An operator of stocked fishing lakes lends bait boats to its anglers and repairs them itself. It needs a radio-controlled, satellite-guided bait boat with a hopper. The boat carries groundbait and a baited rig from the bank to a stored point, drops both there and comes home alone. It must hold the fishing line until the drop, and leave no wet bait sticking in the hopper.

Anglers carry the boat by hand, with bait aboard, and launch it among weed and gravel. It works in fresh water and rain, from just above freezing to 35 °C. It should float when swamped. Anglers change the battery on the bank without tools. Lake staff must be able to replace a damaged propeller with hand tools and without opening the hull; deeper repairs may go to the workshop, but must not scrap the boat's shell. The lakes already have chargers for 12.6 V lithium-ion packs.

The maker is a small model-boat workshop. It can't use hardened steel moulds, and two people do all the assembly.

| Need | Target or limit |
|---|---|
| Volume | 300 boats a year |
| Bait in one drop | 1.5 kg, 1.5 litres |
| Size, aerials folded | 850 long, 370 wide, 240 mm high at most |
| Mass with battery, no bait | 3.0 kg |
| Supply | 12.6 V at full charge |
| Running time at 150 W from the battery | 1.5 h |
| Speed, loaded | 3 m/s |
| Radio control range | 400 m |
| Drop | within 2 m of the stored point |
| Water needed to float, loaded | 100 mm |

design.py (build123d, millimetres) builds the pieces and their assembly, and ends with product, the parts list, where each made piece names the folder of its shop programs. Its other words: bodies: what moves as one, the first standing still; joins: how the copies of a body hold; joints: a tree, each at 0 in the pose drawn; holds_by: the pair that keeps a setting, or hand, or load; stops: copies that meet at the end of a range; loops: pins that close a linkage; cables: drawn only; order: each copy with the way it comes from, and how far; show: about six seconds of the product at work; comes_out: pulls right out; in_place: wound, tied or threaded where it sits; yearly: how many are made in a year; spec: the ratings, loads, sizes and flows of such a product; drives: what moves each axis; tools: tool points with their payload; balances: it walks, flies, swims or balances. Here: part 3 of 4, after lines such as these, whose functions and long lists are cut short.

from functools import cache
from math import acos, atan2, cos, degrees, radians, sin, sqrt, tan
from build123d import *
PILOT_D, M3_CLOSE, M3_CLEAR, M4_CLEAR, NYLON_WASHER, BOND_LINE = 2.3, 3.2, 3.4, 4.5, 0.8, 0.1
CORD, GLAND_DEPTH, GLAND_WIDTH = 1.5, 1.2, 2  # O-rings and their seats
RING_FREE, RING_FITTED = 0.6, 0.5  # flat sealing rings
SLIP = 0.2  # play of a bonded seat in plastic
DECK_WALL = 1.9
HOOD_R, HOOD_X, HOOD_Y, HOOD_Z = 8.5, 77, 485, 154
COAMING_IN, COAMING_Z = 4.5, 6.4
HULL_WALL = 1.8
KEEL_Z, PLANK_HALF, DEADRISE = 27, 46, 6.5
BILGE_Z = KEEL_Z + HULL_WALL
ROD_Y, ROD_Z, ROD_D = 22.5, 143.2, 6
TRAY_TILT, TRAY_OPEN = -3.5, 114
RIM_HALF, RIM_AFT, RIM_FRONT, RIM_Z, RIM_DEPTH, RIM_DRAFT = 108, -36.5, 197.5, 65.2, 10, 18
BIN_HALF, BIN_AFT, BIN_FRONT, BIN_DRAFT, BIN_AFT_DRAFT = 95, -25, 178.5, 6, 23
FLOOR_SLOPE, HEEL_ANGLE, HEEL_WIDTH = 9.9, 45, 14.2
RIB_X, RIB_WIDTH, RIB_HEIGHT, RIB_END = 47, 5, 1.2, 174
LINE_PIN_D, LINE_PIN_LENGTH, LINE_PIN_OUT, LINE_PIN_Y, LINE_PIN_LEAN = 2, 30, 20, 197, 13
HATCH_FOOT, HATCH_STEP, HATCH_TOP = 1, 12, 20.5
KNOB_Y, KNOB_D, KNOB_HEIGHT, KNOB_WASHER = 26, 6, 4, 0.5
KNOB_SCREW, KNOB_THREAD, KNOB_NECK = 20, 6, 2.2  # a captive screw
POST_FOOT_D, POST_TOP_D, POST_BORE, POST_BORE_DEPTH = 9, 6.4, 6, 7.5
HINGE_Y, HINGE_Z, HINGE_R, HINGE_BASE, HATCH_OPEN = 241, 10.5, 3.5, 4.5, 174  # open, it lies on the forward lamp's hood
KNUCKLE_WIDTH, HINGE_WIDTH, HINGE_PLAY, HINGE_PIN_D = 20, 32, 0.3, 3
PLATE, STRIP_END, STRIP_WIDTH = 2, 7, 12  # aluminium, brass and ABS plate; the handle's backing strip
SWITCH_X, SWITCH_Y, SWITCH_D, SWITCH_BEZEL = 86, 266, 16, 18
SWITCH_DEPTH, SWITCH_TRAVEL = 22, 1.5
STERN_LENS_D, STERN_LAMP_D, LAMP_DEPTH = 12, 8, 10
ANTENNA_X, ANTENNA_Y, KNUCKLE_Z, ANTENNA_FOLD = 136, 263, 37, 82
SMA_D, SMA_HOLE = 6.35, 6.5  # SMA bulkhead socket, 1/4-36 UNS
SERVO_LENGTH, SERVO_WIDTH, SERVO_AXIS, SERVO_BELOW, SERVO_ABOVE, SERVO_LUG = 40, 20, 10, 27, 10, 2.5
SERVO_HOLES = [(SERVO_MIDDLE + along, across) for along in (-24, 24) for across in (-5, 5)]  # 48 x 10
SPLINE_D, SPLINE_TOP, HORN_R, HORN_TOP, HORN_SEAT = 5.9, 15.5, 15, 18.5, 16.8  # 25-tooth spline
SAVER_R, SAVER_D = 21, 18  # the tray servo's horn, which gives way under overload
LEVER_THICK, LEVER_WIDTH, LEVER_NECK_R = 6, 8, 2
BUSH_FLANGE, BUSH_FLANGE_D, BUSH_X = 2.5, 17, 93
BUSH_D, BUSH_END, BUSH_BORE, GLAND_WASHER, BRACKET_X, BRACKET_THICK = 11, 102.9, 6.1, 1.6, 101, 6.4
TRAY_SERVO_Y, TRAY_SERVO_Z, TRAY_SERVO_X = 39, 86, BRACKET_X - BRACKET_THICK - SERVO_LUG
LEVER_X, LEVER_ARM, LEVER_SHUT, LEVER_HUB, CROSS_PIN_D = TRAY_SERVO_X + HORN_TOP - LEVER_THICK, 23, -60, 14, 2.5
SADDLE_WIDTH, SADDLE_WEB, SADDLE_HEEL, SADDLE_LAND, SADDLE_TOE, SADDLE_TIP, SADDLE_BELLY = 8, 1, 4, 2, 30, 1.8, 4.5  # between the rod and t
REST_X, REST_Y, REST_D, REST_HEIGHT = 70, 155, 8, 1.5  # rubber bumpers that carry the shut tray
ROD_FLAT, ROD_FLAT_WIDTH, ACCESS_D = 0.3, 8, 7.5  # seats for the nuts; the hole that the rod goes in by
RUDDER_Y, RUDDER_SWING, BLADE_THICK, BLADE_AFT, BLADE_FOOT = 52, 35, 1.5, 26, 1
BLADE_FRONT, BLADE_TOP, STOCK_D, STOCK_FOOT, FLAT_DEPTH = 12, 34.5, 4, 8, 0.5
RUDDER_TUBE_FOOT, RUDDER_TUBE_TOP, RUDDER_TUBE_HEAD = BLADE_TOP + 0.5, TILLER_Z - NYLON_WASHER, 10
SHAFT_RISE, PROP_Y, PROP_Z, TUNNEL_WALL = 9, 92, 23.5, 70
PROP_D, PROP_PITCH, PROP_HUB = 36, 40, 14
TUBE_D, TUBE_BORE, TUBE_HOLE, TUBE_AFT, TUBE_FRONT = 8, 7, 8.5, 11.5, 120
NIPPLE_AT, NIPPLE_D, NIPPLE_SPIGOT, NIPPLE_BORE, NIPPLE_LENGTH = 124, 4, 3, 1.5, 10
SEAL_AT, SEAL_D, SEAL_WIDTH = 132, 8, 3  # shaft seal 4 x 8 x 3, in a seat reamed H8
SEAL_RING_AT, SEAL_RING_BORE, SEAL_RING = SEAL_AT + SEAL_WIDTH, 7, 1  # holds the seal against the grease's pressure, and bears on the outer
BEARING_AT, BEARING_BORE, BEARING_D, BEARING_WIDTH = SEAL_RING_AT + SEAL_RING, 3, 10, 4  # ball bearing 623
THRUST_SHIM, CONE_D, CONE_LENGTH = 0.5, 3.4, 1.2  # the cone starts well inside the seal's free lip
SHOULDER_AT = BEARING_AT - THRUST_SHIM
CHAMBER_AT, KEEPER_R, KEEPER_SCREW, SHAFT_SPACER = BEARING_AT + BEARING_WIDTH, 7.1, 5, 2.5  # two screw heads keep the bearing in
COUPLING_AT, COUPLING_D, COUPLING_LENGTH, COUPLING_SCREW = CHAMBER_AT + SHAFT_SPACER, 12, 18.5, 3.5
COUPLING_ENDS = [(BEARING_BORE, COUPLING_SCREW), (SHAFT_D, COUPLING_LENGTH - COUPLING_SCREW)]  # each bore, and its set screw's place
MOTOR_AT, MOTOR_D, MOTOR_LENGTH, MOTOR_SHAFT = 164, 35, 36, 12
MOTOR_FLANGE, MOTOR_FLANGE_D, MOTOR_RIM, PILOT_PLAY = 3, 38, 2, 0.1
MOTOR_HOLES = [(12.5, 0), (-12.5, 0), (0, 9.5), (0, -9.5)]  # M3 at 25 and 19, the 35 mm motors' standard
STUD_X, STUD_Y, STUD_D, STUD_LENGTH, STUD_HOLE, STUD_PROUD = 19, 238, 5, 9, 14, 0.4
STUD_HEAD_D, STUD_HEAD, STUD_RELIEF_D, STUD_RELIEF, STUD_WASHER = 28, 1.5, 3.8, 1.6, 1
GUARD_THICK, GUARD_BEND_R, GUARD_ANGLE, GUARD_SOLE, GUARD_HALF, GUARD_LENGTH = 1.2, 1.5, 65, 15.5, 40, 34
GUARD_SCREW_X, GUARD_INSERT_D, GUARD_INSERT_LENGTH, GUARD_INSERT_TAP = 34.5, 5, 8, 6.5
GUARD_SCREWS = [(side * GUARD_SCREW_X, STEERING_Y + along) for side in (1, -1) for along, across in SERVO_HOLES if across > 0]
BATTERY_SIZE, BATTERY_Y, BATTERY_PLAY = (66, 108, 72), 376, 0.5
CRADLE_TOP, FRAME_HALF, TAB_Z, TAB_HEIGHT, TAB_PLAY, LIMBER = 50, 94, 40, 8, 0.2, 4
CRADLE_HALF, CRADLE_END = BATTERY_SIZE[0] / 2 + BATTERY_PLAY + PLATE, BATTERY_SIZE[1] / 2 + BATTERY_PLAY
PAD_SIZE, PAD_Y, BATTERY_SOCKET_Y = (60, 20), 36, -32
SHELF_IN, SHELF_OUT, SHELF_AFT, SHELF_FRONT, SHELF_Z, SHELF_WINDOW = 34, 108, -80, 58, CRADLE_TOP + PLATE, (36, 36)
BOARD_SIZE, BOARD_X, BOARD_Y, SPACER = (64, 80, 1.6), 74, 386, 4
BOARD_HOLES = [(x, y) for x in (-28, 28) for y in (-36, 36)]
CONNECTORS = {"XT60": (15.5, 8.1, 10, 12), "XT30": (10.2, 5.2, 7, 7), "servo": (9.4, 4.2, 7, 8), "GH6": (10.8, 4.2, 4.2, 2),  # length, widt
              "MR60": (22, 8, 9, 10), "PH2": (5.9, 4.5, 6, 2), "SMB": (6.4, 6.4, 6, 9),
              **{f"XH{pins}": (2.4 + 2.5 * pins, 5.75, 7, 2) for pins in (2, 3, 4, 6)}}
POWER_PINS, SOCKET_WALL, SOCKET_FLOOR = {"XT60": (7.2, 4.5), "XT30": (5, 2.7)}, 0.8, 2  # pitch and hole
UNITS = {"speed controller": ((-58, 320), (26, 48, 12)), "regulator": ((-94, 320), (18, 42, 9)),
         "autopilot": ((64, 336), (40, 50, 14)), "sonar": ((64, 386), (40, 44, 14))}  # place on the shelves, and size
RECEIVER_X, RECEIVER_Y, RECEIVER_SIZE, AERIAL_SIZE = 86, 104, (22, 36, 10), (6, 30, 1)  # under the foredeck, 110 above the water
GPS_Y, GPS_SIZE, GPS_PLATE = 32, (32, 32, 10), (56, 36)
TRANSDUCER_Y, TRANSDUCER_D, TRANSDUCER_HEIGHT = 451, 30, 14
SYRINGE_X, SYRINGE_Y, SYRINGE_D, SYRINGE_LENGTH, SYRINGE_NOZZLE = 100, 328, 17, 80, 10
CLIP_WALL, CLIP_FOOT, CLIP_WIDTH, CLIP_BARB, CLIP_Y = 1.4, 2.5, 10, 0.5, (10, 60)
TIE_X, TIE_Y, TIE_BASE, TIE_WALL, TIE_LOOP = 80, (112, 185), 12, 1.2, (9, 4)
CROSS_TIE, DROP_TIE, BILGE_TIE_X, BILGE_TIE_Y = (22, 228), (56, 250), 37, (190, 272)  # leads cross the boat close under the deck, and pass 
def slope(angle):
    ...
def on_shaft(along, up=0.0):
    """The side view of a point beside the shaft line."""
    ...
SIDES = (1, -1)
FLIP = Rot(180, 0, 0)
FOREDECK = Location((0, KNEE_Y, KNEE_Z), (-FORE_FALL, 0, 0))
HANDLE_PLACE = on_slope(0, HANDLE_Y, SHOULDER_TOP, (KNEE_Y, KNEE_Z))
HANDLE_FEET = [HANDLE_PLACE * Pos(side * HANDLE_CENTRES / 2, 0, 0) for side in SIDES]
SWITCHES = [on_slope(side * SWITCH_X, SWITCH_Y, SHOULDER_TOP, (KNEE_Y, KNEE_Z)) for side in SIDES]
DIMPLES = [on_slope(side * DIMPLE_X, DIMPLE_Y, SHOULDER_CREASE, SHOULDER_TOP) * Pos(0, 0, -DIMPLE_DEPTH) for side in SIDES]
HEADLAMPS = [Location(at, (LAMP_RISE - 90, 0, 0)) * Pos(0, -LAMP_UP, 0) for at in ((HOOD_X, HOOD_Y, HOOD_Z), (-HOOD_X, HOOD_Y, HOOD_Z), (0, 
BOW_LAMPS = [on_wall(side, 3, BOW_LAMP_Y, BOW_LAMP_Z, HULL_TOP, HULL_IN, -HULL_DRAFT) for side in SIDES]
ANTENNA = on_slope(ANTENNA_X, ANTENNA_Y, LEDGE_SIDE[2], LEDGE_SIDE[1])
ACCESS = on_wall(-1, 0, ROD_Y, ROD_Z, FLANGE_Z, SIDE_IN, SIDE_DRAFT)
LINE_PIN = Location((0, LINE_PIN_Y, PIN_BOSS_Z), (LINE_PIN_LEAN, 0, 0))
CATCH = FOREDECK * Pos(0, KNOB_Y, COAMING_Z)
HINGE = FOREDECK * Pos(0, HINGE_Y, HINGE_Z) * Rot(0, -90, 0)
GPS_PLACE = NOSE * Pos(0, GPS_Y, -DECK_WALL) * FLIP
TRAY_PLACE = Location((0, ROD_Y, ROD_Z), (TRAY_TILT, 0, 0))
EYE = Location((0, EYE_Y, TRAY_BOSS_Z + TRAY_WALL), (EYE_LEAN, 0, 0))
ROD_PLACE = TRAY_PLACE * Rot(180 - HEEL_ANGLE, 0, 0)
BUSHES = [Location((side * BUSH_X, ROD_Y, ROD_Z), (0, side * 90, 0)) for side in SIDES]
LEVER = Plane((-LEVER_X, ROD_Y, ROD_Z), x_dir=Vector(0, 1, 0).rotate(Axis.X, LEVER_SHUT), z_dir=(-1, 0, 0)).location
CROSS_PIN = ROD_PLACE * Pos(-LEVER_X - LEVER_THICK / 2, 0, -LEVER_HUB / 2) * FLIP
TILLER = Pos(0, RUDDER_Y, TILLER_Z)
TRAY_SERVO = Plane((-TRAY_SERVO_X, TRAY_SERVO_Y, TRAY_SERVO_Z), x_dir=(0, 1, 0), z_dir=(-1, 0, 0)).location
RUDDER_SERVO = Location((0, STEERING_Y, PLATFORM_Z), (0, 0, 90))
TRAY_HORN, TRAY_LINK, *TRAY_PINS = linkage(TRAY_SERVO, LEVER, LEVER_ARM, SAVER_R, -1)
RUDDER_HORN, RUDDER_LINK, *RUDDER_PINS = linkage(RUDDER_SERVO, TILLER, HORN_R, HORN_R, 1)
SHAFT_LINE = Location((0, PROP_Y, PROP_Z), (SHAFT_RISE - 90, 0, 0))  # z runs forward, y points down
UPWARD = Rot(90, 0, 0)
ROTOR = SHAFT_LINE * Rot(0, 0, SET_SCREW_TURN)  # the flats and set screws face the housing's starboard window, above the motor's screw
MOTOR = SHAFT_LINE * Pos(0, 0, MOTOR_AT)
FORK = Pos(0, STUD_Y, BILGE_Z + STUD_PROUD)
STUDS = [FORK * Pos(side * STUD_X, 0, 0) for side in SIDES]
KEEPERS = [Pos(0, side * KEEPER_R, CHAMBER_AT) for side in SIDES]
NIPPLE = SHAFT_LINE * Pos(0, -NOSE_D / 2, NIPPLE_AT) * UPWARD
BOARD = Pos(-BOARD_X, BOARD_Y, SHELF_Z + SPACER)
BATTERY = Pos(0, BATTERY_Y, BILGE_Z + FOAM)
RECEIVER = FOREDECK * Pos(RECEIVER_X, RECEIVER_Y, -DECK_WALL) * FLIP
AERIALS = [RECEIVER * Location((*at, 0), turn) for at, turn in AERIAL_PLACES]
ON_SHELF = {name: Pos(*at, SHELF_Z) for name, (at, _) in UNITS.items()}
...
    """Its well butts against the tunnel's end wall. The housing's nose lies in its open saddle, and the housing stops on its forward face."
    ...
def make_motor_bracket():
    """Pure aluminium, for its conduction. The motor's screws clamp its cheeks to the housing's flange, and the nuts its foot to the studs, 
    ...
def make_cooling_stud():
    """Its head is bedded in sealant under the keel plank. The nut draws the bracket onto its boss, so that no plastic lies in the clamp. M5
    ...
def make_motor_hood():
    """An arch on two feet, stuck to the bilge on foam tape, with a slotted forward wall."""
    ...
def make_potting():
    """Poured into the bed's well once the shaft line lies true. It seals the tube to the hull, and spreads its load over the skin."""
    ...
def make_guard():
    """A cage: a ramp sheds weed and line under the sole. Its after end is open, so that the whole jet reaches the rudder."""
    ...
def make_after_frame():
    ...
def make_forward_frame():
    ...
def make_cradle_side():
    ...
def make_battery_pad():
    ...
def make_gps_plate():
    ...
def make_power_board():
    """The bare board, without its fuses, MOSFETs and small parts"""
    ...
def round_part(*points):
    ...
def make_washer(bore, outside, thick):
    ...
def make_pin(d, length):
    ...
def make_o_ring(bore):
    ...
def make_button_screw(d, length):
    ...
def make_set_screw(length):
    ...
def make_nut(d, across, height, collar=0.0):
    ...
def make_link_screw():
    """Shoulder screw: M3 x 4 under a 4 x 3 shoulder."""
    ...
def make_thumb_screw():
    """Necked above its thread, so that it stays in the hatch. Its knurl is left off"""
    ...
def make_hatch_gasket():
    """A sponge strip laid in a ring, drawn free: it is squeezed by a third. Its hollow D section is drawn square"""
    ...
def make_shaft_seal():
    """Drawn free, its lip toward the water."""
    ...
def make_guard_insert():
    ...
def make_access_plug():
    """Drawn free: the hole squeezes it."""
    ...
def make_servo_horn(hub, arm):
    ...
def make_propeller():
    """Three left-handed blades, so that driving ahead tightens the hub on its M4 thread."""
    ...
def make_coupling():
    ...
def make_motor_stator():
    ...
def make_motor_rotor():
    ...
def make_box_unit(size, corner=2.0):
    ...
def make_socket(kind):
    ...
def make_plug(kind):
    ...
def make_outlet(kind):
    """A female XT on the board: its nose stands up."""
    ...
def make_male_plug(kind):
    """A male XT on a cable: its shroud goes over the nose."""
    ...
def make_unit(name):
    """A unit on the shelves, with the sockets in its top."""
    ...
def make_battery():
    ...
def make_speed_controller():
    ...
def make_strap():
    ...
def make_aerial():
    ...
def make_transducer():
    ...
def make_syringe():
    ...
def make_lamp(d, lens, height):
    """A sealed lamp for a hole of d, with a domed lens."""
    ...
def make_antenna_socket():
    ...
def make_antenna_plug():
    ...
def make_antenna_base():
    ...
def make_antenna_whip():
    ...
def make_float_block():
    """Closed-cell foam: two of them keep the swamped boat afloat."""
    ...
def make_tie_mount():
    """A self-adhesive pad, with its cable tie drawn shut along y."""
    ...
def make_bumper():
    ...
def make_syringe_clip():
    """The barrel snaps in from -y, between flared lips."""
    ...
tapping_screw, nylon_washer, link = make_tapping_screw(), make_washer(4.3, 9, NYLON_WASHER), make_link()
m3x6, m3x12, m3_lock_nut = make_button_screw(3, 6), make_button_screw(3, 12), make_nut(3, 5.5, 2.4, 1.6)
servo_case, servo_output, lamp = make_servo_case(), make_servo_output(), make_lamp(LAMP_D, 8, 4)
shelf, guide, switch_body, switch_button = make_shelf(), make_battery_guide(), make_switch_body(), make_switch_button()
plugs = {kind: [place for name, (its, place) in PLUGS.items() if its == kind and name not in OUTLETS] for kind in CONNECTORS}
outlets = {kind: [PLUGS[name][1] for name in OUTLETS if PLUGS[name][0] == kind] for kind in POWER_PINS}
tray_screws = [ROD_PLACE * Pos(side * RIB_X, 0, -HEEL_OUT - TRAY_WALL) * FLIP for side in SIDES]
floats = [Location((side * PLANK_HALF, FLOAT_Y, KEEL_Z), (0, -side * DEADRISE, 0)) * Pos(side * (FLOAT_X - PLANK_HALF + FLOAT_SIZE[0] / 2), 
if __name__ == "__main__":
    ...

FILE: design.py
    assembly = Compound(children=[
        Location() * make_hull(),  # Hull-1
        Location() * make_deck(),  # Deck-1
        TRAY_PLACE * make_tray(),  # Tray-1
        FOREDECK * make_hatch(),  # Hatch-1
        Location() * make_deck_seal(),  # Deck seal-1

        FOREDECK * Pos(0, 0, COAMING_Z) * make_hatch_gasket(),  # Hatch gasket-1
        FOREDECK * make_hinge_lug(),  # Hinge lug-1
        FOREDECK * make_hinge_knuckle(),  # Hinge knuckle-1
        HINGE * Pos(0, 0, -HINGE_WIDTH / 2) * make_pin(HINGE_PIN_D, HINGE_WIDTH),  # Hinge pin-1
        CATCH * make_hatch_post(),  # Hatch post-1
        CATCH * Pos(0, 0, -DECK_WALL) * make_catch_block(),  # Catch block-1
        CATCH * Pos(0, 0, -DECK_WALL) * round_part((1.5, -4), (2, -4), (2, 0), (1.5, 0)),  # Catch insert-1
        FOREDECK * Pos(0, KNOB_Y, HATCH_TOP + KNOB_WASHER) * make_thumb_screw(),  # Thumb screw-1
        FOREDECK * Pos(0, KNOB_Y, HATCH_TOP) * make_washer(M3_CLOSE, KNOB_D, KNOB_WASHER),  # Screw gasket-1
        FOREDECK * Pos(0, KNOB_Y, HATCH_TOP + KNOB_WASHER - KNOB_SCREW + KNOB_THREAD) * make_washer(KNOB_NECK - 0.05, POST_BORE - 0.5, KNOB_WASHER),  # Screw retainer-1

        HANDLE_PLACE * make_handle(),  # Handle-1
        HANDLE_PLACE * Pos(0, 0, -DECK_WALL - PLATE) * make_backing_strip(),  # Backing strip-1
        *[place * Pos(0, 0, -DECK_WALL - PLATE) * FLIP * make_button_screw(4, 12) for place in HANDLE_FEET],  # Handle screw
        Location() * make_pin_block(),  # Pin block-1
        LINE_PIN * Pos(0, 0, LINE_PIN_OUT - LINE_PIN_LENGTH) * make_pin(LINE_PIN_D, LINE_PIN_LENGTH),  # Line pin-1
        TRAY_PLACE * EYE * UPWARD * make_line_eye(),  # Line eye-1
        *[place * make_lamp(STERN_LAMP_D, STERN_LENS_D, 6) for place in DIMPLES],  # Stern lamp
        *[place * Pos(0, 0, SLIP) * lamp for place in HEADLAMPS],  # Headlamp
        *[place * lamp for place in BOW_LAMPS],  # Bow lamp
        *[place * switch_body for place in SWITCHES],  # Switch
        *[place * make_washer(SWITCH_D, SWITCH_BEZEL, RING_FREE) for place in SWITCHES],  # Switch gasket
        *[place * switch_button for place in SWITCHES],  # Switch button
        *[place * Pos(0, 0, -DECK_WALL) * Rot(180, 0, 30) * make_nut(SWITCH_D, 19, 3) for place in SWITCHES],  # Switch nut
        ANTENNA * make_antenna_socket(),  # Antenna socket-1
        ANTENNA * make_nut(SMA_D, 8, 2),  # Antenna nut-1
        ANTENNA * make_antenna_plug(),  # Antenna plug-1
        ANTENNA * make_antenna_base(),  # Antenna base-1
        ANTENNA * Pos(0, 0, KNUCKLE_Z) * Rot(ANTENNA_FOLD, 0, 0) * make_antenna_whip(),  # Antenna whip-1

        ROD_PLACE * make_tray_rod(),  # Tray rod-1
        *[TRAY_PLACE * Location(Plane.YZ.offset(side * RIB_X - SADDLE_WIDTH / 2)) * make_rod_saddle() for side in SIDES],  # Rod saddle
        *[TRAY_PLACE * Location((side * REST_X, REST_Y, tray_floor(REST_Y)), (FLOOR_SLOPE, 0, 0)) * make_bumper() for side in SIDES],  # Tray bumper
        *[place * make_washer(3.2, 7, 0.5) for place in tray_screws],  # Tray washer
        *[place * Pos(0, 0, 0.5) * make_button_screw(3, 14) for place in tray_screws],  # Tray screw
        *[ROD_PLACE * Pos(side * RIB_X, 0, ROD_D / 2 - ROD_FLAT) * m3_lock_nut for side in SIDES],  # Tray nut
        BUSHES[1] * make_rod_bush(),  # Rod bush-1
        BUSHES[1] * Pos(0, 0, BUSH_END - BUSH_X - GLAND_WIDTH / 2) * make_o_ring(ROD_D),  # Rod seal-1
        BUSHES[1] * Pos(0, 0, BUSH_END - BUSH_X) * make_washer(6.4, 12, GLAND_WASHER),  # Gland washer-1
        Location() * make_bearing_block(),  # Bearing block-1
        Location() * make_servo_bracket(),  # Servo bracket-1
        ACCESS * make_access_plug(),  # Access plug-1
        LEVER * make_tray_lever(),  # Tray lever-1

        CROSS_PIN * FLIP * make_pin(CROSS_PIN_D, LEVER_HUB),  # Spring pin-1
        TRAY_SERVO * servo_case,  # Tray servo-1
        TRAY_HORN * servo_output,  # Tray servo output-1
        RUDDER_SERVO * servo_case,  # Rudder servo-1
        RUDDER_HORN * servo_output,  # Rudder servo output-1
        *[place * Pos(x, y, 0) * tapping_screw for place in (TRAY_SERVO * FLIP, RUDDER_SERVO * Pos(0, 0, SERVO_LUG)) for x, y in SERVO_HOLES],  # Servo screw
        TRAY_HORN * make_servo_horn(SAVER_D, SAVER_R),  # Servo saver-1
        RUDDER_HORN * make_servo_horn(11, HORN_R),  # Servo horn-1
        *[place * Pos(0, 0, HORN_SEAT) * m3x6 for place in (TRAY_HORN, RUDDER_HORN)],  # Horn screw
        *[place * link for place in (TRAY_LINK, RUDDER_LINK)],  # Link
        *[place * nylon_washer for place in TRAY_PINS + RUDDER_PINS],  # Link washer
        *[place * make_link_screw() for place in TRAY_PINS + RUDDER_PINS],  # Link screw

        Location() * make_steering_mount(),  # Steering mount-1
        Pos(0, RUDDER_Y, 0) * make_rudder_tube(),  # Rudder tube-1
        Pos(0, RUDDER_Y, RUDDER_TUBE_TOP - GLAND_WIDTH / 2) * make_o_ring(STOCK_D),  # Rudder seal-1
        Pos(0, RUDDER_Y, RUDDER_TUBE_TOP) * nylon_washer,  # Tiller washer-1
        Location((0, RUDDER_Y, 0), (0, 0, -90)) * make_rudder_stock(),  # Rudder stock-1
        Plane((-BLADE_THICK / 2, RUDDER_Y, 0), x_dir=(0, 1, 0), z_dir=(1, 0, 0)).location * make_rudder_blade(),  # Rudder blade-1
        TILLER * make_tiller(),  # Tiller-1
        TILLER * Location((FLAT_DEPTH - STOCK_D / 2 - 4, 0, LEVER_THICK / 2), (0, -90, 0)) * make_set_screw(4),  # Tiller screw-1

        Location() * make_motor_bed(),  # Motor bed-1
        Location() * make_potting(),  # Potting-1
        SHAFT_LINE * make_shaft_strut(),  # Shaft strut-1
        SHAFT_LINE * make_stern_tube(),  # Stern tube-1
        SHAFT_LINE * Pos(0, 0, TUBE_AFT) * make_shaft_bush(),  # Shaft bush-1
        SHAFT_LINE * make_drive_housing(),  # Drive housing-1
        NIPPLE * make_grease_nipple(),  # Grease nipple-1
        SHAFT_LINE * Pos(0, 0, SEAL_AT) * make_shaft_seal(),  # Shaft seal-1
        SHAFT_LINE * Pos(0, 0, SEAL_RING_AT) * make_washer(SEAL_RING_BORE, BEARING_D, SEAL_RING),  # Seal spacer-1
        SHAFT_LINE * Pos(0, 0, SHOULDER_AT) * make_washer(BEARING_BORE, 5, THRUST_SHIM),  # Thrust shim-1
        SHAFT_LINE * Pos(0, 0, BEARING_AT) * make_washer(5.6, BEARING_D, BEARING_WIDTH),  # Bearing outer ring-1
        SHAFT_LINE * Pos(0, 0, BEARING_AT) * make_washer(BEARING_BORE, 5.2, BEARING_WIDTH),  # Bearing inner ring-1
        *[SHAFT_LINE * place * make_button_screw(3, KEEPER_SCREW) for place in KEEPERS],  # Bearing screw
        SHAFT_LINE * Pos(0, 0, CHAMBER_AT) * make_washer(3.1, 5, SHAFT_SPACER),  # Shaft spacer-1
        ROTOR * make_propeller_shaft(),  # Propeller shaft-1
        SHAFT_LINE * make_propeller(),  # Propeller-1
        SHAFT_LINE * Pos(0, 0, PROP_HUB / 2) * make_nut(4, 7, 2),  # Drive nut-1
        SHAFT_LINE * Pos(0, 0, -PROP_HUB / 2) * FLIP * make_nut(4, 7, 3.2, 1.8),  # Propeller nut-1
        ROTOR * Pos(0, 0, COUPLING_AT) * make_coupling(),  # Coupling-1
        *[ROTOR * Pos(0, FLAT_DEPTH - d / 2 - 4, COUPLING_AT + at) * UPWARD * make_set_screw(4) for d, at in COUPLING_ENDS],  # Coupling screw
        MOTOR * make_motor_stator(),  # Motor stator-1
        ROTOR * Pos(0, 0, MOTOR_AT) * make_motor_rotor(),  # Motor rotor-1
        *[MOTOR * Pos(x, y, -MOTOR_FLANGE - PLATE) * FLIP * make_button_screw(3, 8) for x, y in MOTOR_HOLES[:2]],  # Motor screw
        FORK * make_motor_bracket(),  # Motor bracket-1
        *[place * make_cooling_stud() for place in STUDS],  # Cooling stud
        *[place * Pos(0, 0, PLATE) * make_washer(5.3, 10, STUD_WASHER) for place in STUDS],  # Stud washer
        *[place * Pos(0, 0, PLATE + STUD_WASHER) * make_nut(STUD_D, 8, 4.7) for place in STUDS],  # Stud nut
        SHAFT_LINE * make_motor_hood(),  # Motor hood-1
        Pos(0, PROP_Y, 0) * make_guard(),  # Propeller guard-1
        *[Pos(x, y, KEEL_Z) * make_guard_insert() for x, y in GUARD_SCREWS],  # Guard insert
        *[Pos(x, y, KEEL_Z - GUARD_THICK) * FLIP * m3x6 for x, y in GUARD_SCREWS],  # Guard screw

        Pos(0, BATTERY_Y - CRADLE_END, 0) * UPWARD * make_after_frame(),  # After frame-1
        Pos(0, BATTERY_Y + CRADLE_END + PLATE, 0) * UPWARD * make_forward_frame(),  # Forward frame-1
        *[Location((side * (CRADLE_HALF - PLATE), BATTERY_Y, 0), (90, side * 90, 0)) * make_cradle_side() for side in SIDES],  # Cradle side
        *[Pos(0, BATTERY_Y + side * PAD_Y, BILGE_Z) * make_battery_pad() for side in SIDES],  # Battery pad
        BATTERY * make_battery(),  # Battery-1
        Pos(0, BATTERY_Y, 0) * make_strap(),  # Battery strap-1
        *[place * shelf for place in (Location((0, BATTERY_Y, SHELF_Z), (0, 180, 0)), Pos(0, BATTERY_Y, CRADLE_TOP))],  # Shelf
        *[Location((side * (CRADLE_HALF - PLATE), BATTERY_Y + end * CRADLE_END, SHELF_Z), 90 * k) * guide for k, (side, end) in enumerate(((1, 1), (-1, 1), (-1, -1), (1, -1)))],  # Battery guide
        BOARD * make_power_board(),  # Power board-1
        *[BOARD * Pos(x, y, -SPACER) * make_nut(3, 5.5, SPACER) for x, y in BOARD_HOLES],  # Board spacer
        *[BOARD * Pos(x, y, -SPACER - PLATE) * FLIP * m3x12 for x, y in BOARD_HOLES],  # Board screw
        *[BOARD * Pos(x, y, BOARD_SIZE[2]) * m3_lock_nut for x, y in BOARD_HOLES],  # Board nut
        plugs["XT60"][0] * make_socket("XT60"),  # XT60 socket-1
        plugs["XT60"][0] * make_plug("XT60"),  # XT60 plug-1
        PLUGS["speed controller"][1] * make_outlet("XT60"),  # XT60 outlet-1
        *[place * make_male_plug("XT60") for place in outlets["XT60"]],  # XT60 male plug
        outlets["XT30"][0] * make_outlet("XT30"),  # XT30 outlet-1
        outlets["XT30"][0] * make_male_plug("XT30"),  # XT30 male plug-1
        plugs["XT30"][0] * make_plug("XT30"),  # XT30 plug-1
        plugs["XH2"][0] * make_socket("XH2"),  # Two-pin socket-1
        plugs["XH2"][0] * make_plug("XH2"),  # Two-pin plug-1
        plugs["XH3"][0] * make_socket("XH3"),  # Three-pin socket-1
        *[place * make_plug("XH3") for place in plugs["XH3"]],  # Three-pin plug
        plugs["XH4"][0] * make_socket("XH4"),  # Four-pin socket-1
        plugs["XH4"][0] * make_plug("XH4"),  # Four-pin plug-1
        plugs["XH6"][0] * make_socket("XH6"),  # Six-pin socket-1
        plugs["XH6"][0] * make_plug("XH6"),  # Six-pin plug-1
        *[place * make_plug("servo") for place in plugs["servo"]],  # Autopilot plug
        plugs["GH6"][0] * make_plug("GH6"),  # GPS plug-1
        plugs["MR60"][0] * make_plug("MR60"),  # Motor plug-1
        plugs["PH2"][0] * make_plug("PH2"),  # Transducer plug-1
        plugs["SMB"][0] * make_plug("SMB"),  # Coaxial plug-1
        ON_SHELF["speed controller"] * make_speed_controller(),  # Speed controller-1
        ON_SHELF["regulator"] * make_box_unit(UNITS["regulator"][1]),  # Regulator-1
        ON_SHELF["autopilot"] * make_unit("autopilot"),  # Autopilot-1
        RECEIVER * make_box_unit(RECEIVER_SIZE),  # Radio receiver-1
        *[place * make_aerial() for place in AERIALS],  # Aerial
        ON_SHELF["sonar"] * make_unit("sonar"),  # Sonar module-1
        Pos(0, TRANSDUCER_Y, bottom_z(0, TRANSDUCER_Y + TRANSDUCER_D / 2) + HULL_WALL) * make_transducer(),  # Sonar transducer-1
        GPS_PLACE * make_gps_plate(),  # GPS plate-1
        GPS_PLACE * Pos(0, 0, PLATE) * make_box_unit(GPS_SIZE),  # GPS receiver-1
        SYRINGE * make_syringe(),  # Grease syringe-1
        *[SYRINGE * Pos(0, 0, at) * make_syringe_clip() for at in CLIP_Y],  # Syringe clip
        *[place * make_float_block() for place in floats],  # Float block
        *[place * make_tie_mount() for place in DECK_TIES + BILGE_TIES],  # Tie mount
    ])


def copies(name, last, first=1):
    return [f"{name}-{k}" for k in range(first, last + 1)]


def xyz(vector):
    return [round(v, 3) for v in Vector(vector)]


def way(place, sign=1):
    return xyz(place.z_axis.direction * sign)


def made(name, material, finish, **more):
    return {name: {"folder": name.lower().replace(" ", "_"), "material": material, "finish": finish, **more}}


def bought(name, what, finish, material, grams, **more):
    return {name: {"bought": what, "finish": finish, "material": material, "grams": grams, **more}}


def thread(male, d, pitch, start, end):
    return {"male": male, "d": d, "pitch": pitch, "from": list(start), "to": list(end)}


def hinge(name, on, place, **more):
    return {"name": name, "type": "hinge", "on": on, "moves": name, "at": xyz(place.position), "axis": way(place), **more}


def put(names, direction, travel):
    return {"put": [names] if isinstance(names, str) else names, "from": way(direction) if isinstance(direction, Location) else direction, "travel": travel}


def steer(name, *moves):
    """A piece that leaves its place by several straight moves."""
    return {"put": [name] if isinstance(name, str) else name, "path": [xyz(move) for move in moves]}


def out(place, length):
    return place.z_axis.direction * length


def spot(corner):
    return corner.position if isinstance(corner, Location) else Vector(corner)


def cable(d, finish, *corners):
    """A cable along straight runs, bent at each corner to four times its diameter."""
    points = [spot(corner) for corner in corners]
    runs = [(b - a).normalized() for a, b in zip(points, points[1:])]
    through = [(points[0], runs[0])]
    for point, before, after in zip(points[1:], runs, runs[1:]):
        ease = 4 * d * slope(before.get_angle(after) / 2)
        through += [(point - before * ease, before), (point + after * ease, after)]
    return {"d": d, "finish": finish, "through": [["hull", xyz(at), xyz(heading)] for at, heading in through + [(points[-1], runs[-1])]]}


def twin(d, *corners):
    """A red and a black core, side by side."""
    return [cable(d, finish, *[spot(corner) + Vector(0.4, 0.4, 0) * side * d for corner in corners]) for side, finish in zip(SIDES, (RED_LEAD, BLACK_LEAD))]


def servo_lead(corners):
    """Supply, return and signal."""
    return [*twin(1.3, *corners), cable(1.3, SIGNAL_LEAD, *[spot(corner) + Vector(-1.3, 1.3, 0) for corner in corners])]


def plug(name, z, along=0.0):
    """From the back of a plug up to the height z."""
    kind, place = PLUGS[name]
    back = (place * Pos(along, 0, CONNECTORS[kind][3])).position
    return [back, Vector(back.X, back.Y, z)]


def port(name, dx, dy, z):
    """From the height z down to a unit on the shelves."""
    (x, y), size = UNITS[name]
    return [Vector(x + dx, y + dy, z), Vector(x + dx, y + dy, SHELF_Z + size[2])]


def behind(place, depth, more):
    return [place * Pos(0, 0, -depth), place * Pos(0, 0, -depth - more)]


def tied(ties, across=0.0):
    """Through a row of cable ties, along their -y."""
    first, last = (place * Pos(across, 0, TIE_WALL + TIE_LOOP[1] / 2) for place in (ties[0], ties[-1]))
    return [first * Pos(0, 10, 0), last * Pos(0, -10, 0)]


def crossing(to, across, drop):
    """Across the boat under the after deck to one side, and forward through the tie there."""
    start, end = map(spot, tied([CROSS_TIES[1], CROSS_TIES[-1]], across)[::-to])
    ahead = spot(tied([DROP_TIES[to]], drop)[1])
    return [start, Vector(ahead.X, end.Y, end.Z), ahead]


YELLOW, BLACK, GREY, STAINLESS, ALUMINIUM = "#f0b818 plastic", "#17181b plastic", "#3c414a plastic", "stainless steel 304", "aluminium 5052-H32"
RED_LEAD, BLACK_LEAD, SIGNAL_LEAD, XT_YELLOW = "#c0281e rubber", "black rubber", "grey rubber", "#e8c020 plastic"
TRAY_SERVO_NAME = "waterproof digital servo 6 V 30 kg cm, metal gears 300:1, with potentiometer"
RUDDER_SERVO_NAME = "waterproof digital servo 6 V 20 kg cm, metal gears 275:1, with potentiometer"
MOTOR_NAME = "sensorless brushless outrunner motor 3536, 1000 rpm/V, 12 V 400 W"
SWITCH_NAME = "sealed latching push switch 16 mm, 24 V 3 A"
ANTENNA_NAME = "433 MHz whip antenna with SMA plug, friction swivel and friction hinge"
SPLINE_THREAD = [thread(False, 3, 0.5, (0, 0, SPLINE_TOP), (0, 0, SPLINE_TOP - 6))]
UP, DOWN, PORT, STARBOARD, AHEAD = [0, 0, 1], [0, 0, -1], [-1, 0, 0], [1, 0, 0], [0, 1, 0]
CRADLE = ["After frame-1", "Forward frame-1", *copies("Cradle side", 2)]
ASTERN = SHAFT_LINE * FLIP
CLEAR_BELOW = (0, 0, -120)
THUMB_TURNS = 8
MOTOR_LEADS = [(k, Vector(3 * k, *on_shaft(MOTOR_AT + 4.5, sqrt((MOTOR_D / 2)**2 - (3 * k)**2)))) for k in (-1, 0, 1)]
POLES = [(finish, side * POWER_PINS["XT60"][0] / 2) for side, finish in zip(SIDES, (RED_LEAD, BLACK_LEAD))]
SERVO_LEAD = Pos(SERVO_LENGTH - SERVO_AXIS - 0.5, 0, 5 - SERVO_BELOW)
RUDDER_LEAD = [RUDDER_SERVO * SERVO_LEAD, (0, 154, 53), (BILGE_TIE_X, 160, 53), *tied(BILGE_TIES), (44, 290, 90), *plug("rudder servo", 90)[::-1]]
TRAY_LEAD = [TRAY_SERVO * SERVO_LEAD, (-70, 82, TRAY_SERVO_Z), (-74, 82, 132), *tied(TIES[-1], 2.4), (-72, 216, 156), *crossing(1, 2.4, 0), *plug("tray servo", 112)[::-1]]
RECEIVER_LEAD = [RECEIVER * Pos(0, 0, RECEIVER_SIZE[2]), RECEIVER * Pos(0, 0, 42), *plug("receiver", 112)[::-1]]
THREAD_LOCKED = [("Drive nut-1", "Propeller shaft-1"), ("Tiller screw-1", "Tiller-1"), ("Horn screw-1", "Tray servo output-1"), ("Horn screw-2", "Rudder servo output-1"),
                 *zip(copies("Link screw", 4), ("Tray lever-1", "Servo saver-1", "Tiller-1", "Servo horn-1")), *[(name, "Drive housing-1") for name in copies("Bearing screw", 2)],
                 *[(name, "Coupling-1") for name in copies("Coupling screw", 2)], *[(name, "Motor stator-1") for name in copies("Motor screw", 2)],
                 *zip(copies("Stud nut", 2), copies("Cooling stud", 2))]
XH_NAMES = {"Two-pin": 2, "Three-pin": 3, "Four-pin": 4, "Six-pin": 6}
BOARD_CONNECTORS = [("XT60 male plug-2", "XT60 outlet-1"), ("XT30 male plug-1", "XT30 outlet-1"), *[(f"{name} plug-1", f"{name} socket-1") for name in ("XT60", *XH_NAMES)]]
UNIT_CONNECTORS = [*[(name, "Autopilot-1") for name in ("XT30 plug-1", "Three-pin plug-2", *copies("Autopilot plug", 4), "GPS plug-1")],
                   ("Motor plug-1", "Speed controller-1"), ("Transducer plug-1", "Sonar module-1"), ("Coaxial plug-1", "Sonar module-1")]
DECK_PLUGS = ["Six-pin plug-1", *copies("Autopilot plug", 4, 3), "GPS plug-1", "Coaxial plug-1"]  # one on each of the deck's five leads, reached through the hatchway
DECK_TIE_COPIES = copies("Tie mount", len(DECK_TIES))
BILGE_TIE_COPIES = copies("Tie mount", len(DECK_TIES) + len(BILGE_TIES), len(DECK_TIES) + 1)
BEARING = ["Bearing outer ring-1", "Bearing inner ring-1"]

product = {
    "name": "GPS bait boat with tipping hopper",
    "yearly": 300,
    "pieces": {
        **made("Hull", "ABS", BLACK), **made("Deck", "ABS", YELLOW), **made("Tray", "ABS", BLACK), **made("Hatch", "ABS", GREY),
        **made("Hinge lug", "ABS", BLACK), **made("Hinge knuckle", "ABS", BLACK),
        **made("Hatch post", "ABS", BLACK), **made("Catch block", "ABS", BLACK),
        **made("Handle", "aluminium 6063-T6", "satin aluminium"), **made("Backing strip", ALUMINIUM, "aluminium"),
        **made("Pin block", "ABS", BLACK), **made("Line eye", STAINLESS, "stainless steel", set=True),
        **made("Tray rod", STAINLESS, "stainless steel"), **made("Rod bush", "ABS", BLACK),
        **made("Bearing block", "ABS", GREY), **made("Servo bracket", "ABS", GREY),
        **made("Tray lever", ALUMINIUM, "aluminium"), **made("Link", "brass C260", "brass"), **made("Rod saddle", "aluminium 6061-T6", "black anodised aluminium"),
        **made("Steering mount", "ABS", GREY), **made("Rudder tube", "brass C360", "brass"), **made("Tiller", ALUMINIUM, "aluminium"),
        **made("Rudder stock", STAINLESS, "stainless steel"), **made("Rudder blade", STAINLESS, "stainless steel"),
        **made("Motor bed", "ABS", GREY), **made("Drive housing", "aluminium 6061-T6", "black anodised aluminium"), **made("Shaft strut", "ABS", BLACK),
        **made("Motor bracket", "aluminium 1050-H14", "aluminium"), **made("Motor hood", "ABS", GREY),
        **made("Cooling stud", "aluminium 6061-T6", "black anodised aluminium"),
        **made("Stern tube", "brass C260", "brass"), **made("Shaft bush", "phosphor bronze", "bronze"),
        **made("Grease nipple", "brass C360", "brass"), **made("Propeller shaft", STAINLESS, "stainless steel"),
        **made("Propeller guard", STAINLESS, "stainless steel"),
        **made("After frame", "ABS", BLACK), **made("Forward frame", "ABS", BLACK), **made("Cradle side", "ABS", BLACK),
        **made("Battery pad", "foam", "black foam"), **made("Battery guide", "ABS", GREY), **made("Shelf", "ABS", BLACK),
        **made("GPS plate", "ABS", BLACK), **made("Power board", "FR4", "green"),
        **{name: {"bought": what, "material": STAINLESS, "finish": "stainless steel"} for name, what in {
            "Hinge pin": "ISO2338 3x32", "Line pin": "ISO2338 2x30", "Handle screw": "ISO7380 M4x12",
            "Tray washer": "ISO7089 M3", "Tray screw": "ISO7380 M3x14", "Tray nut": "ISO10511 M3",
            "Servo screw": "TAPPING 2.9x9.5", "Guard screw": "ISO7380 M3x6", "Bearing screw": "ISO7380 M3x5",
            "Horn screw": "ISO7380 M3x6", "Motor screw": "ISO7380 M3x8", "Tiller screw": "ISO4026 M3x4", "Coupling screw": "ISO4026 M3x4",
            "Stud washer": "ISO7089 M5", "Stud nut": "ISO4032 M5", "Drive nut": "ISO4035 M4", "Propeller nut": "ISO10511 M4", "Board screw": "ISO7380 M3x12", "Board nut": "ISO10511 M3"}.items()},
        **{name: {"bought": "NYLON M4"} for name in ("Link washer", "Tiller washer")},
        "Gland washer": {"bought": "NYLON M6"},
        **{name: {"bought": "BEARING 623", "material": "stainless steel 420", "finish": "stainless steel"} for name in ("Bearing outer ring", "Bearing inner ring")},
        "Tray bumper": {"bought": "FOOT 8x1.5", "material": "rubber EPDM", "finish": "black rubber"},
        "Catch insert": {"bought": "INSERT M3x4"},
        "Rod seal": {"bought": "ORING 6x1.5", "material": "rubber NBR"},
        "Rudder seal": {"bought": "ORING 4x1.5", "material": "rubber NBR"},
        **bought("Shaft seal", "rotary shaft lip seal 4 x 8 x 3", "black rubber", "rubber NBR", 0.2),
        **bought("Seal spacer", "shim ring 7 x 10 x 1", "stainless steel", STAINLESS, 0.3), **bought("Thrust shim", "shim ring 3 x 5 x 0.5", "stainless steel", STAINLESS, 0.05),
        **bought("Shaft spacer", "spacer sleeve 3.1 x 5 x 2.5", "stainless steel", STAINLESS, 0.25),
        **bought("Potting", "filled epoxy potting resin", "grey plastic", "resin", 1.5),
        **bought("Guard insert", "closed-end threaded insert M3, 5 x 8, for bonding", "brass", "brass C360", 1, threads=[thread(False, 3, 0.5, (0, 0, 0), (0, 0, GUARD_INSERT_TAP))]),
        **bought("Deck seal", "polyurethane marine adhesive sealant, on primed ABS", BLACK, "resin", 24),
        **bought("Hatch gasket", "self-adhesive hollow D-section EPDM sponge seal 5 x 5, closing force 40 N a metre", "black foam", "foam", 3),
        **bought("Thumb screw", "captive knurled thumb screw M3 x 20, black stainless", "blackened steel", STAINLESS, 1.7,
                 threads=[thread(True, 3, 0.5, (0, 0, KNOB_THREAD - KNOB_SCREW), (0, 0, -KNOB_SCREW))]),
        **bought("Screw retainer", "push-on nylon retaining washer for a captive M3 screw", "white plastic", "PA6", 0.02, flexible=True),
        **bought("Link screw", "shoulder screw 4 x 3, M3 x 4", "stainless steel", STAINLESS, 1.2, threads=[thread(True, 3, 0.5, (0, 0, 0), (0, 0, -4))]),
        **bought("Spring pin", "slotted spring pin ISO 8752 2.5 x 14", "stainless steel", "stainless spring steel 301", 0.4),
        **bought("Access plug", "rubber vent plug with a waterproof membrane, for a 7.5 mm hole", "black rubber", "rubber EPDM", 0.3),
        **bought("Board spacer", "nylon hexagon spacer M3 x 4, tapped through", "white plastic", "PA6", 0.1, threads=[thread(False, 3, 0.5, (0, 0, 0), (0, 0, SPACER))]),
        **bought("Tie mount", "self-adhesive cable tie mount 12 x 12, with its tie", "white plastic", "PA6", 0.4),
        **bought("Screw gasket", "nylon sealing washer 3.2 x 6 x 0.5", BLACK, "PA6", 0.02),
        **bought("Stern lamp", "sealed red LED lamp 12 V 0.25 W for an 8 mm hole", "#ff2038 plastic", "PC", 2),
        **bought("Headlamp", "sealed white LED lamp 12 V 0.5 W for a 6 mm hole", "clear", "PC", 1.5),
        **bought("Bow lamp", "sealed white LED lamp 12 V 0.5 W for a 6 mm hole", "clear", "PC", 1.5),
        **bought("Switch", SWITCH_NAME, BLACK, "PA6", 6, threads=[thread(True, SWITCH_D, 1, (0, 0, 0), (0, 0, -12))]),
        **bought("Switch button", SWITCH_NAME, GREY, "PA6", 1),
        **bought("Switch gasket", "flat sealing ring 16 x 18 x 0.6", "black rubber", "silicone", 0.1),
        **bought("Switch nut", "panel nut M16 x 1", BLACK, "PA6", 0.5, threads=[thread(False, SWITCH_D, 1, (0, 0, 0), (0, 0, 3))]),
        **bought("Antenna socket", "SMA bulkhead socket", "brass", "brass C360", 3, threads=[thread(True, SMA_D, 0.706, (0, 0, -DECK_WALL), (0, 0, 8))]),
        **bought("Antenna nut", "panel nut 1/4-36", "brass", "brass C360", 0.5, threads=[thread(False, SMA_D, 0.706, (0, 0, 0), (0, 0, 2))]),
        **bought("Antenna plug", ANTENNA_NAME, "nickel", "brass C360", 4, threads=[thread(False, SMA_D, 0.706, (0, 0, 2.3), (0, 0, 8))]),
        **bought("Antenna base", ANTENNA_NAME, BLACK, "PC", 3), **bought("Antenna whip", ANTENNA_NAME, "#2b2c30 plastic", "ASA", 13),
        **bought("Tray servo", TRAY_SERVO_NAME, "#b3261e plastic", "PA6", 56), **bought("Tray servo output", TRAY_SERVO_NAME, "steel", STAINLESS, 3, threads=SPLINE_THREAD),
        **bought("Rudder servo", RUDDER_SERVO_NAME, "#b3261e plastic", "PA6", 56), **bought("Rudder servo output", RUDDER_SERVO_NAME, "steel", STAINLESS, 3, threads=SPLINE_THREAD),
        **bought("Servo horn", "aluminium servo horn, 25-tooth spline, M3 at 15 mm", "#2456b0 paint", "aluminium 6061-T6", 2.5, threads=[thread(False, 3, 0.5, (HORN_R, 0, HORN_TOP), (HORN_R, 0, HORN_TOP - 4))]),
        **bought("Servo saver", "servo saver horn that yields at 1.5 N m, 25-tooth spline, M3 at 21 mm", "#2456b0 paint", "aluminium 6061-T6", 7,
                 threads=[thread(False, 3, 0.5, (SAVER_R, 0, HORN_TOP), (SAVER_R, 0, HORN_TOP - 4))]),  # its cam and spring are not drawn
        **bought("Propeller", "three-blade boat propeller 36 x 40, left hand, M4", "stainless steel", "stainless steel 316", 9, threads=[thread(False, 4, 0.7, (0, 0, -PROP_HUB / 2), (0, 0, PROP_HUB / 2))]),
        **bought("Coupling", "flexible beam coupling 12 x 18.5, bores 3 and 4, 0.4 N m", "aluminium", "aluminium 7075-T6", 4.5,
                 threads=[thread(False, 3, 0.5, (0, -COUPLING_D / 2, at), (0, -d / 2, at)) for d, at in COUPLING_ENDS]),
        **bought("Motor stator", MOTOR_NAME, "black paint", "aluminium 6061-T6", 56, threads=[thread(False, 3, 0.5, (x, y, 0), (x, y, 5)) for x, y in MOTOR_HOLES]),
        **bought("Motor rotor", MOTOR_NAME, "steel", "stainless steel 420", 46),
        **bought("Battery", "lithium-ion battery 3S5P 11.1 V 24 Ah with protection board, thermistor and female XT60 outlet", "#2a62c9 plastic", "PVC", 1050),
        **bought("Battery strap", "hook-and-loop strap 16 x 350", "black fabric", "fabric", 4),
        **bought("XT60 socket", "XT60-M male board connector, 60 A", XT_YELLOW, "PA6", 3), **bought("XT60 plug", "XT60-F female cable plug, 60 A", XT_YELLOW, "PA6", 3.5),
        **bought("XT60 outlet", "XT60-F female board connector, 60 A", XT_YELLOW, "PA6", 3), **bought("XT60 male plug", "XT60-M male cable plug, 60 A", XT_YELLOW, "PA6", 3.5),
        **bought("XT30 outlet", "XT30U-F female board connector, 30 A", XT_YELLOW, "PA6", 1), **bought("XT30 male plug", "XT30U-M male cable plug, 30 A", XT_YELLOW, "PA6", 1),
        **bought("XT30 plug", "XT30U-F female cable plug, 30 A", XT_YELLOW, "PA6", 1), **bought("Motor plug", "MR60-M male cable plug, 3 poles, 60 A", XT_YELLOW, "PA6", 4),
        **bought("Transducer plug", "JST PH cable plug, 2 pins, 2 A", "white plastic", "PA6", 0.1), **bought("Coaxial plug", "SMB snap-on coaxial cable plug, 50 ohm", "brass", "brass C360", 1.5),
        **{f"{name} {half}": {"bought": f"JST XH {what}, {pins} pins, 3 A", "finish": "white plastic", "material": "PA6", "grams": round(0.1 + 0.1 * pins, 1)}
           for name, pins in XH_NAMES.items() for half, what in (("socket", "board connector"), ("plug", "cable plug"))},
        **bought("Autopilot plug", "keyed cable plug, 3 pins at 2.54 mm, 5 A", BLACK, "PA6", 0.5), **bought("GPS plug", "JST GH cable plug, 6 pins, 1 A", "white plastic", "PA6", 0.2),
        **bought("Speed controller", "waterproof brushless speed controller 12 V 30 A with reverse, 26 A current limit, stall and overheat cut-outs", "#b3261e plastic", "ABS", 30),
        **bought("Regulator", "step-down voltage regulator module 12 V to 6 V 8 A", "#2456b0 plastic", "ABS", 13),
        **bought("Autopilot", "autopilot controller board in its case, 6 V 1 W, with a 10 A servo rail", GREY, "ABS", 22),
        **bought("Radio receiver", "2.4 GHz radio control receiver 6 V 0.3 W with two aerial leads", BLACK, "ABS", 8),
        **bought("Aerial", "self-adhesive printed 2.4 GHz antenna 30 x 6, on its coaxial lead", BLACK, "FR4", 0.3),
        **bought("Sonar module", "sonar module with 433 MHz booster 12 V 2 W", GREY, "ABS", 30),
        **bought("Sonar transducer", "in-hull sonar transducer 200 kHz", BLACK, "ABS", 20),
        **bought("GPS receiver", "GNSS receiver with compass 5 V 0.3 W", BLACK, "ABS", 16),
        **bought("Float block", "closed-cell polyethylene foam block 85 x 130 x 62, 25 kg/m3", "white foam", "foam", 17),
        **bought("Syringe clip", "self-adhesive nylon tube clip 17 mm", "white plastic", "PA6", 1),
        **bought("Grease syringe", "syringe 10 ml, filled with waterproof grease", "white plastic", "PP", 15),
    },
    "bodies": {
        "hull": ["Hull-1", "Deck-1"],
        "tray": ["Tray-1", "Tray rod-1", "Line eye-1", "Tray lever-1", "Spring pin-1", "Link washer-1", "Link screw-1",
                 *copies("Rod saddle", 2), *copies("Tray bumper", 2), *copies("Tray washer", 2), *copies("Tray screw", 2), *copies("Tray nut", 2)],
        "tray link": ["Link-1"],
        "tray servo": ["Tray servo output-1", "Servo saver-1", "Horn screw-1", "Link washer-2", "Link screw-2"],
        "rudder": ["Rudder stock-1", "Rudder blade-1", "Tiller-1", "Tiller screw-1", "Link washer-3", "Link screw-3"],
        "rudder link": ["Link-2"],
        "rudder servo": ["Rudder servo output-1", "Servo horn-1", "Horn screw-2", "Link washer-4", "Link screw-4"],
        "propeller": ["Propeller shaft-1", "Propeller-1", "Drive nut-1", "Propeller nut-1", "Thrust shim-1", "Bearing inner ring-1", "Shaft spacer-1", "Coupling-1", "Motor rotor-1", *copies("Coupling screw", 2)],
        "hatch": ["Hatch-1", "Hinge knuckle-1", "Hatch post-1"],
        "thumb screw": ["Thumb screw-1", "Screw gasket-1", "Screw retainer-1"],
        "antenna swivel": ["Antenna base-1"],
        "antenna fold": ["Antenna whip-1"],
        "main switch": ["Switch button-1"],
        "sonar switch": ["Switch button-2"],
    },
    "joins": [
        *[[name, "Hull-1", "glue"] for name in ("Deck seal-1", "Steering mount-1", "Motor bed-1", "Potting-1", "Shaft strut-1", *CRADLE, "Rudder tube-1", "Sonar transducer-1",
                                                *copies("Guard insert", 4), *copies("Bow lamp", 2), *copies("Battery pad", 2), *copies("Float block", 2),
                                                *copies("Cooling stud", 2), "Motor hood-1", *BILGE_TIE_COPIES)],
        *[[name, "Deck-1", "glue"] for name in ("Deck seal-1", "Hatch gasket-1", "Hinge lug-1", "Catch block-1", "Pin block-1", "Bearing block-1", "Servo bracket-1", "GPS plate-1",
                                                "Radio receiver-1", *copies("Aerial", 2), "Rod bush-1", *copies("Stern lamp", 2), *copies("Headlamp", 3), *DECK_TIE_COPIES)],
        *[[name, "Tray-1", "glue"] for name in copies("Tray bumper", 2) + copies("Rod saddle", 2)],
        *[[name, frame, "glue"] for name in copies("Shelf", 2) + copies("Cradle side", 2) for frame in CRADLE[:2]],
        *[[f"Shelf-{k}", f"Cradle side-{3 - k}", "glue"] for k in (1, 2)], *[[name, f"Shelf-{k}", "glue"] for name, k in zip(copies("Battery guide", 4), (2, 1, 1, 2))],
        *[["Battery strap-1", name, "glue"] for name in copies("Cradle side", 2)],  # led under both sides and cemented up them; its two ends close over the pack, and are drawn as one
        *[[name, "Shelf-1", "glue"] for name in ("Speed controller-1", "Regulator-1")],  # on foam tape
        *[[name, "Shelf-2", "glue"] for name in ("Autopilot-1", "Sonar module-1", *copies("Syringe clip", 2))],  # on foam tape
        *[[name, "Deck-1", "glue"] for name in ("Antenna socket-1", "Handle-1", *copies("Switch nut", 2))],  # bedded in silicone sealant, which also locks the nuts
        # The plugs hold by their contacts' spring and pull out by hand; their housings are drawn size on size
        *[join for plug_copy, socket_copy in BOARD_CONNECTORS for join in ([socket_copy, "Power board-1", "solder"], [plug_copy, socket_copy, "press"])],
        *[[plug_copy, unit, "press"] for plug_copy, unit in UNIT_CONNECTORS], ["XT60 male plug-1", "Battery-1", "press"],
        *[["Grease syringe-1", name, "snap"] for name in copies("Syringe clip", 2)],
        *[[name, "Stern tube-1", "glue"] for name in ("Shaft bush-1", "Shaft strut-1", "Potting-1", "Drive housing-1")],
        *[[name, "Drive housing-1", "glue"] for name in ("Motor bed-1", "Grease nipple-1")], ["Shaft seal-1", "Drive housing-1", "press"], ["Potting-1", "Motor bed-1", "glue"],
        ["GPS receiver-1", "GPS plate-1", "glue"], ["Line pin-1", "Pin block-1", "glue"],
        ["Line eye-1", "Tray-1", "stake"],  # its legs are bent over, not upset, and it is then bent close to the pin
        ["Hinge knuckle-1", "Hatch-1", "glue"], ["Hatch post-1", "Hatch-1", "glue"], ["Hinge pin-1", "Hinge lug-1", "glue"],

        ["Catch insert-1", "Catch block-1", "press"], ["Access plug-1", "Deck-1", "snap"], ["Screw retainer-1", "Thumb screw-1", "press"],
        ["Rod bush-1", "Servo bracket-1", "glue"], *[[name, "Steering mount-1", "glue"] for name in ("Rudder tube-1", *copies("Guard insert", 4))],
        ["Spring pin-1", "Tray lever-1", "press"], ["Spring pin-1", "Tray rod-1", "press"],  # 2.8 across when free; drawn solid, at its holes' size
        *[[screw, part, "glue"] for screw, part in THREAD_LOCKED],  # medium thread lock, which a key undoes
        ["Rudder blade-1", "Rudder stock-1", "weld"],
    ],
    "joints": [
        hinge("tray", "hull", BUSHES[0] * Pos(0, 0, -BUSH_X), range=[0, TRAY_OPEN]),
        hinge("tray link", "tray", TRAY_PINS[0]),
        hinge("tray servo", "hull", TRAY_SERVO),
        hinge("rudder", "hull", TILLER, range=[-RUDDER_SWING, RUDDER_SWING]),
        hinge("rudder link", "rudder", RUDDER_PINS[0]),
        hinge("rudder servo", "hull", RUDDER_SERVO),
        hinge("propeller", "hull", SHAFT_LINE),
        {**hinge("thumb screw", "hull", CATCH), "type": "screw", "pitch": 0.5, "range": [0, 360 * THUMB_TURNS], "comes_out": True},  # off its thread, its retainer keeps it in the hatch
        hinge("hatch", "hull", HINGE, range=[0, HATCH_OPEN], after={"thumb screw": 360 * THUMB_TURNS}),
        hinge("antenna swivel", "hull", ANTENNA, after={"antenna fold": -ANTENNA_FOLD}, holds_by=["Antenna base-1", "Antenna plug-1"]),
        hinge("antenna fold", "antenna swivel", ANTENNA * Location((0, 0, KNUCKLE_Z), (0, 90, 0)), range=[-ANTENNA_FOLD, 90 - ANTENNA_FOLD],
              after={"antenna swivel": 30}, holds_by=["Antenna whip-1", "Antenna base-1"]),
        *[{**hinge(name, "hull", place), "type": "slide", "range": [-SWITCH_TRAVEL, 0], "holds_by": [f"Switch button-{k}", f"Switch-{k}"]}
          for k, (name, place) in enumerate(zip(("main switch", "sonar switch"), SWITCHES), 1)],
    ],
    "loops": [{"between": [f"{name} link", f"{name} servo"], "at": xyz(pins[1].position), "axis": way(pins[1])} for name, pins in (("tray", TRAY_PINS), ("rudder", RUDDER_PINS))],
    "stops": [{"joint": "tray", "at": 0, "between": ["Tray bumper-1", "Deck-1"]},  # shut, both bumpers carry the bait, and the servo rests
              {"joint": "hatch", "at": 0, "between": ["Hatch post-1", "Deck-1"]}, {"joint": "hatch", "at": HATCH_OPEN, "between": ["Hatch-1", "Deck-1"]}],
    "drives": [
        {"joint": "propeller", "by": ["Motor stator-1", "Motor rotor-1"], "rated": 0.12, "peak": 0.25, "speed": 54000},
        {"joint": "rudder", "by": ["Rudder servo-1", "Rudder servo output-1"], "rated": 0.7, "peak": 2.0, "speed": 375},
        # The linkage gives 1.6:1 at lift-off, where the load is greatest: rated is a third of the servo's 2.9 N m there, peak the saver's 1.5 N m.
        # It falls to 0.84:1 past the upright; a full tray asks 0.9 N m of the servo at most
        {"joint": "tray", "by": ["Tray servo-1", "Tray servo output-1"], "rated": 1.55, "peak": 2.4, "speed": 110},
    ],
    "tools": [{"on": "Tray-1", "at": xyz((TRAY_PLACE * Pos(0, (BIN_AFT + BIN_FRONT) / 2, RIM_Z / 2)).position), "payload_kg": 1.5}],
    "balances": True,  # it floats; ashore it leans on its guard and one chine
    # 12.6 V: a lead of two 2.5 mm2 cores, plugged into the battery's top in the hatchway, feeds the power board's 30 A fuse. The main switch works the board's MOSFET, which cuts all drives.
    #   At every XT joint the live side is female: the battery, its lead's far end, the board's two outlets and the regulator's 6 V lead. So the battery's lead fits the board's fused inlet only.
    #   From the board: speed controller (limited to 26 A; three phases by an MR60 plug to the motor, which has no sensor or brake), regulator (3 A, behind a 5 A fuse),
    #   seven lamps (0.25 A, switched by the autopilot), and, through the sonar switch, the sonar module (0.2 A) with its transducer (JST PH plug) and antenna (SMB plug).
    # 6 V, 8 A: the regulator feeds the autopilot's servo rail by an XT30 plug. From it, three-core leads with supply and signal go to the tray servo (3.5 A peak),
    #   the rudder servo (2.5 A peak), the radio receiver and the speed controller's input. Each servo reads its own potentiometer.
    # 5 V, 0.1 A: the autopilot feeds the GNSS receiver and compass by a six-core lead.
    # Both switches and the deck's five lamps share one six-pin plug. Leads that share a pin are spliced just before it, and some leads of several cores are drawn as one
    "cables": [
        *[cable(3.4, finish, *plug("battery", 140, along), *plug("battery lead", 140, along)[::-1]) for finish, along in POLES],
        *[cable(3.4, finish, *plug("speed controller", 96, along), *port("speed controller", -along, 16, 96)) for finish, along in POLES],
        *[cable(2.8, BLACK_LEAD, at, at + Vector(0, -4, 25), *plug("motor", 92, 6 * k)[::-1]) for k, at in MOTOR_LEADS],
        *twin(1.8, *plug("regulator", 84), *port("regulator", 0, 15, 84)),
        *twin(1.8, *port("regulator", 0, -16, 100)[::-1], (-70, 296, 100), (70, 296, 100), *plug("6 V", 100)[::-1]),
        cable(1.8, SIGNAL_LEAD, *port("speed controller", 0, -10, 105)[::-1], (-40, 302, 105), (54, 302, 105), *plug("throttle", 105)[::-1]),
        *servo_lead(RUDDER_LEAD), *servo_lead(TRAY_LEAD), *servo_lead(RECEIVER_LEAD),
        *[cable(1.2, SIGNAL_LEAD, *[RECEIVER * Pos(0, end * 12, RECEIVER_SIZE[2] + down) for down in (0, 7)], *[place * Pos(0, 0, down) for down in (RECEIVER_SIZE[2] + 7, AERIAL_SIZE[2])])
          for end, place in zip(SIDES, AERIALS)],  # coaxial
        cable(2.6, SIGNAL_LEAD, GPS_PLACE * Pos(0, 0, PLATE + GPS_SIZE[2]), GPS_PLACE * Pos(0, 0, 36), (44, 470, 100), (44, 380, 100), *plug("GPS", 100)[::-1]),
        cable(2.6, SIGNAL_LEAD, *plug("autopilot", 88), (-58, 446, 88), (82, 446, 88), *plug("board", 88)[::-1]),
        *twin(1.3, *plug("sonar", 78), (-42, 440, 78), (56, 440, 78), *port("sonar", -8, 16, 78)),
        cable(2.6, BLACK_LEAD, (0, TRANSDUCER_Y, BILGE_Z + TRANSDUCER_HEIGHT), (0, TRANSDUCER_Y, 80), (70, TRANSDUCER_Y, 80), *plug("transducer", 80)[::-1]),
        cable(1.8, "#b08050 rubber", *behind(ANTENNA, 12, 16), (100, 320, 108), *plug("antenna", 108)[::-1]),
        *twin(1.3, *behind(SWITCHES[0], SWITCH_DEPTH, 14), (64, 236, 150), *crossing(-1, 0, 2), *plug("deck", 124, 3.75)[::-1]),
        *twin(1.3, *behind(SWITCHES[1], SWITCH_DEPTH, 44), (-56, 300, 116), *plug("deck", 116, -3.75)[::-1]),
        *twin(1.2, *behind(DIMPLES[0], LAMP_DEPTH, 16), (100, 76, 134), *tied(TIES[1]), (72, 216, 156), *crossing(-1, -2.8, -2), *plug("deck", 128, 1.25)[::-1]),
        *twin(1.2, *behind(DIMPLES[1], LAMP_DEPTH, 3), (-126, 66, 146), (-100, 84, 134), *tied(TIES[-1], -2.8), (-76, 240, 150), (-62, 300, 120), *plug("deck", 120, -1.25)[::-1]),
        *twin(1.2, *behind(HEADLAMPS[0], LAMP_DEPTH, 20), (HOOD_X, 452, 126), (-44, 452, 126), *plug("deck", 126, 6.25)[::-1]),
        *twin(1.2, *behind(HEADLAMPS[1], LAMP_DEPTH, 20), (-HOOD_X, 450, 118), *plug("deck", 112, 6.25)[::-1]),
        *twin(1.2, *behind(HEADLAMPS[2], LAMP_DEPTH, 16), (-6, 596, 110), (-56, 480, 104), *plug("deck", 104, 6.25)[::-1]),
        *[core for side, place in zip(SIDES, BOW_LAMPS) for core in twin(1.2, *behind(place, LAMP_DEPTH, 14), (3 * side - 50, 520, 94), *plug("bow lamps", 94, side)[::-1])],
        cable(5, "clear", NIPPLE * Pos(0, 0, NIPPLE_LENGTH), NIPPLE * Pos(0, 0, NIPPLE_LENGTH + 34), *behind(SYRINGE, SYRINGE_NOZZLE, 50)[::-1]),  # grease hose
    ],
    "order": [
        {"put": ["Hull-1"]},
        put(copies("Guard insert", 4), UP, 100), put(["Steering mount-1", "Motor bed-1"], UP, 100),
        # The shaft line is built and lined up in itself, then laid in the hull and bonded where it lies
        {"group": "shaft line", "steps": [
            {"put": ["Drive housing-1"]}, put("Grease nipple-1", NIPPLE, 10), put("Stern tube-1", ASTERN, 20), put("Shaft bush-1", ASTERN, 15),
            put("Shaft seal-1", SHAFT_LINE, 45), put("Propeller shaft-1", ASTERN, 160),  # the greased cone is watched through the lip before the bearing hides it
            put(["Seal spacer-1", "Thrust shim-1"], SHAFT_LINE, 45), put(BEARING, SHAFT_LINE, 45), put(copies("Bearing screw", 2), SHAFT_LINE, 45),
            put("Shaft spacer-1", SHAFT_LINE, 40), put("Coupling-1", SHAFT_LINE, 40), put(["Motor stator-1", "Motor rotor-1"], SHAFT_LINE, 30),
            put("Motor bracket-1", SHAFT_LINE * UPWARD * FLIP, 40), put(copies("Motor screw", 2), ASTERN, 40), put(copies("Coupling screw", 2), ROTOR * UPWARD, 20)]},
        steer("@shaft line", out(SHAFT_LINE, 102), (0, 0, 100)),
        put(copies("Cooling stud", 2), DOWN, 30), put(copies("Stud washer", 2), UP, 40), put(copies("Stud nut", 2), UP, 40), put(["Motor hood-1", *BILGE_TIE_COPIES], UP, 100),
        put("Shaft strut-1", ASTERN, 120), {"put": ["Potting-1"], "in_place": "poured"},
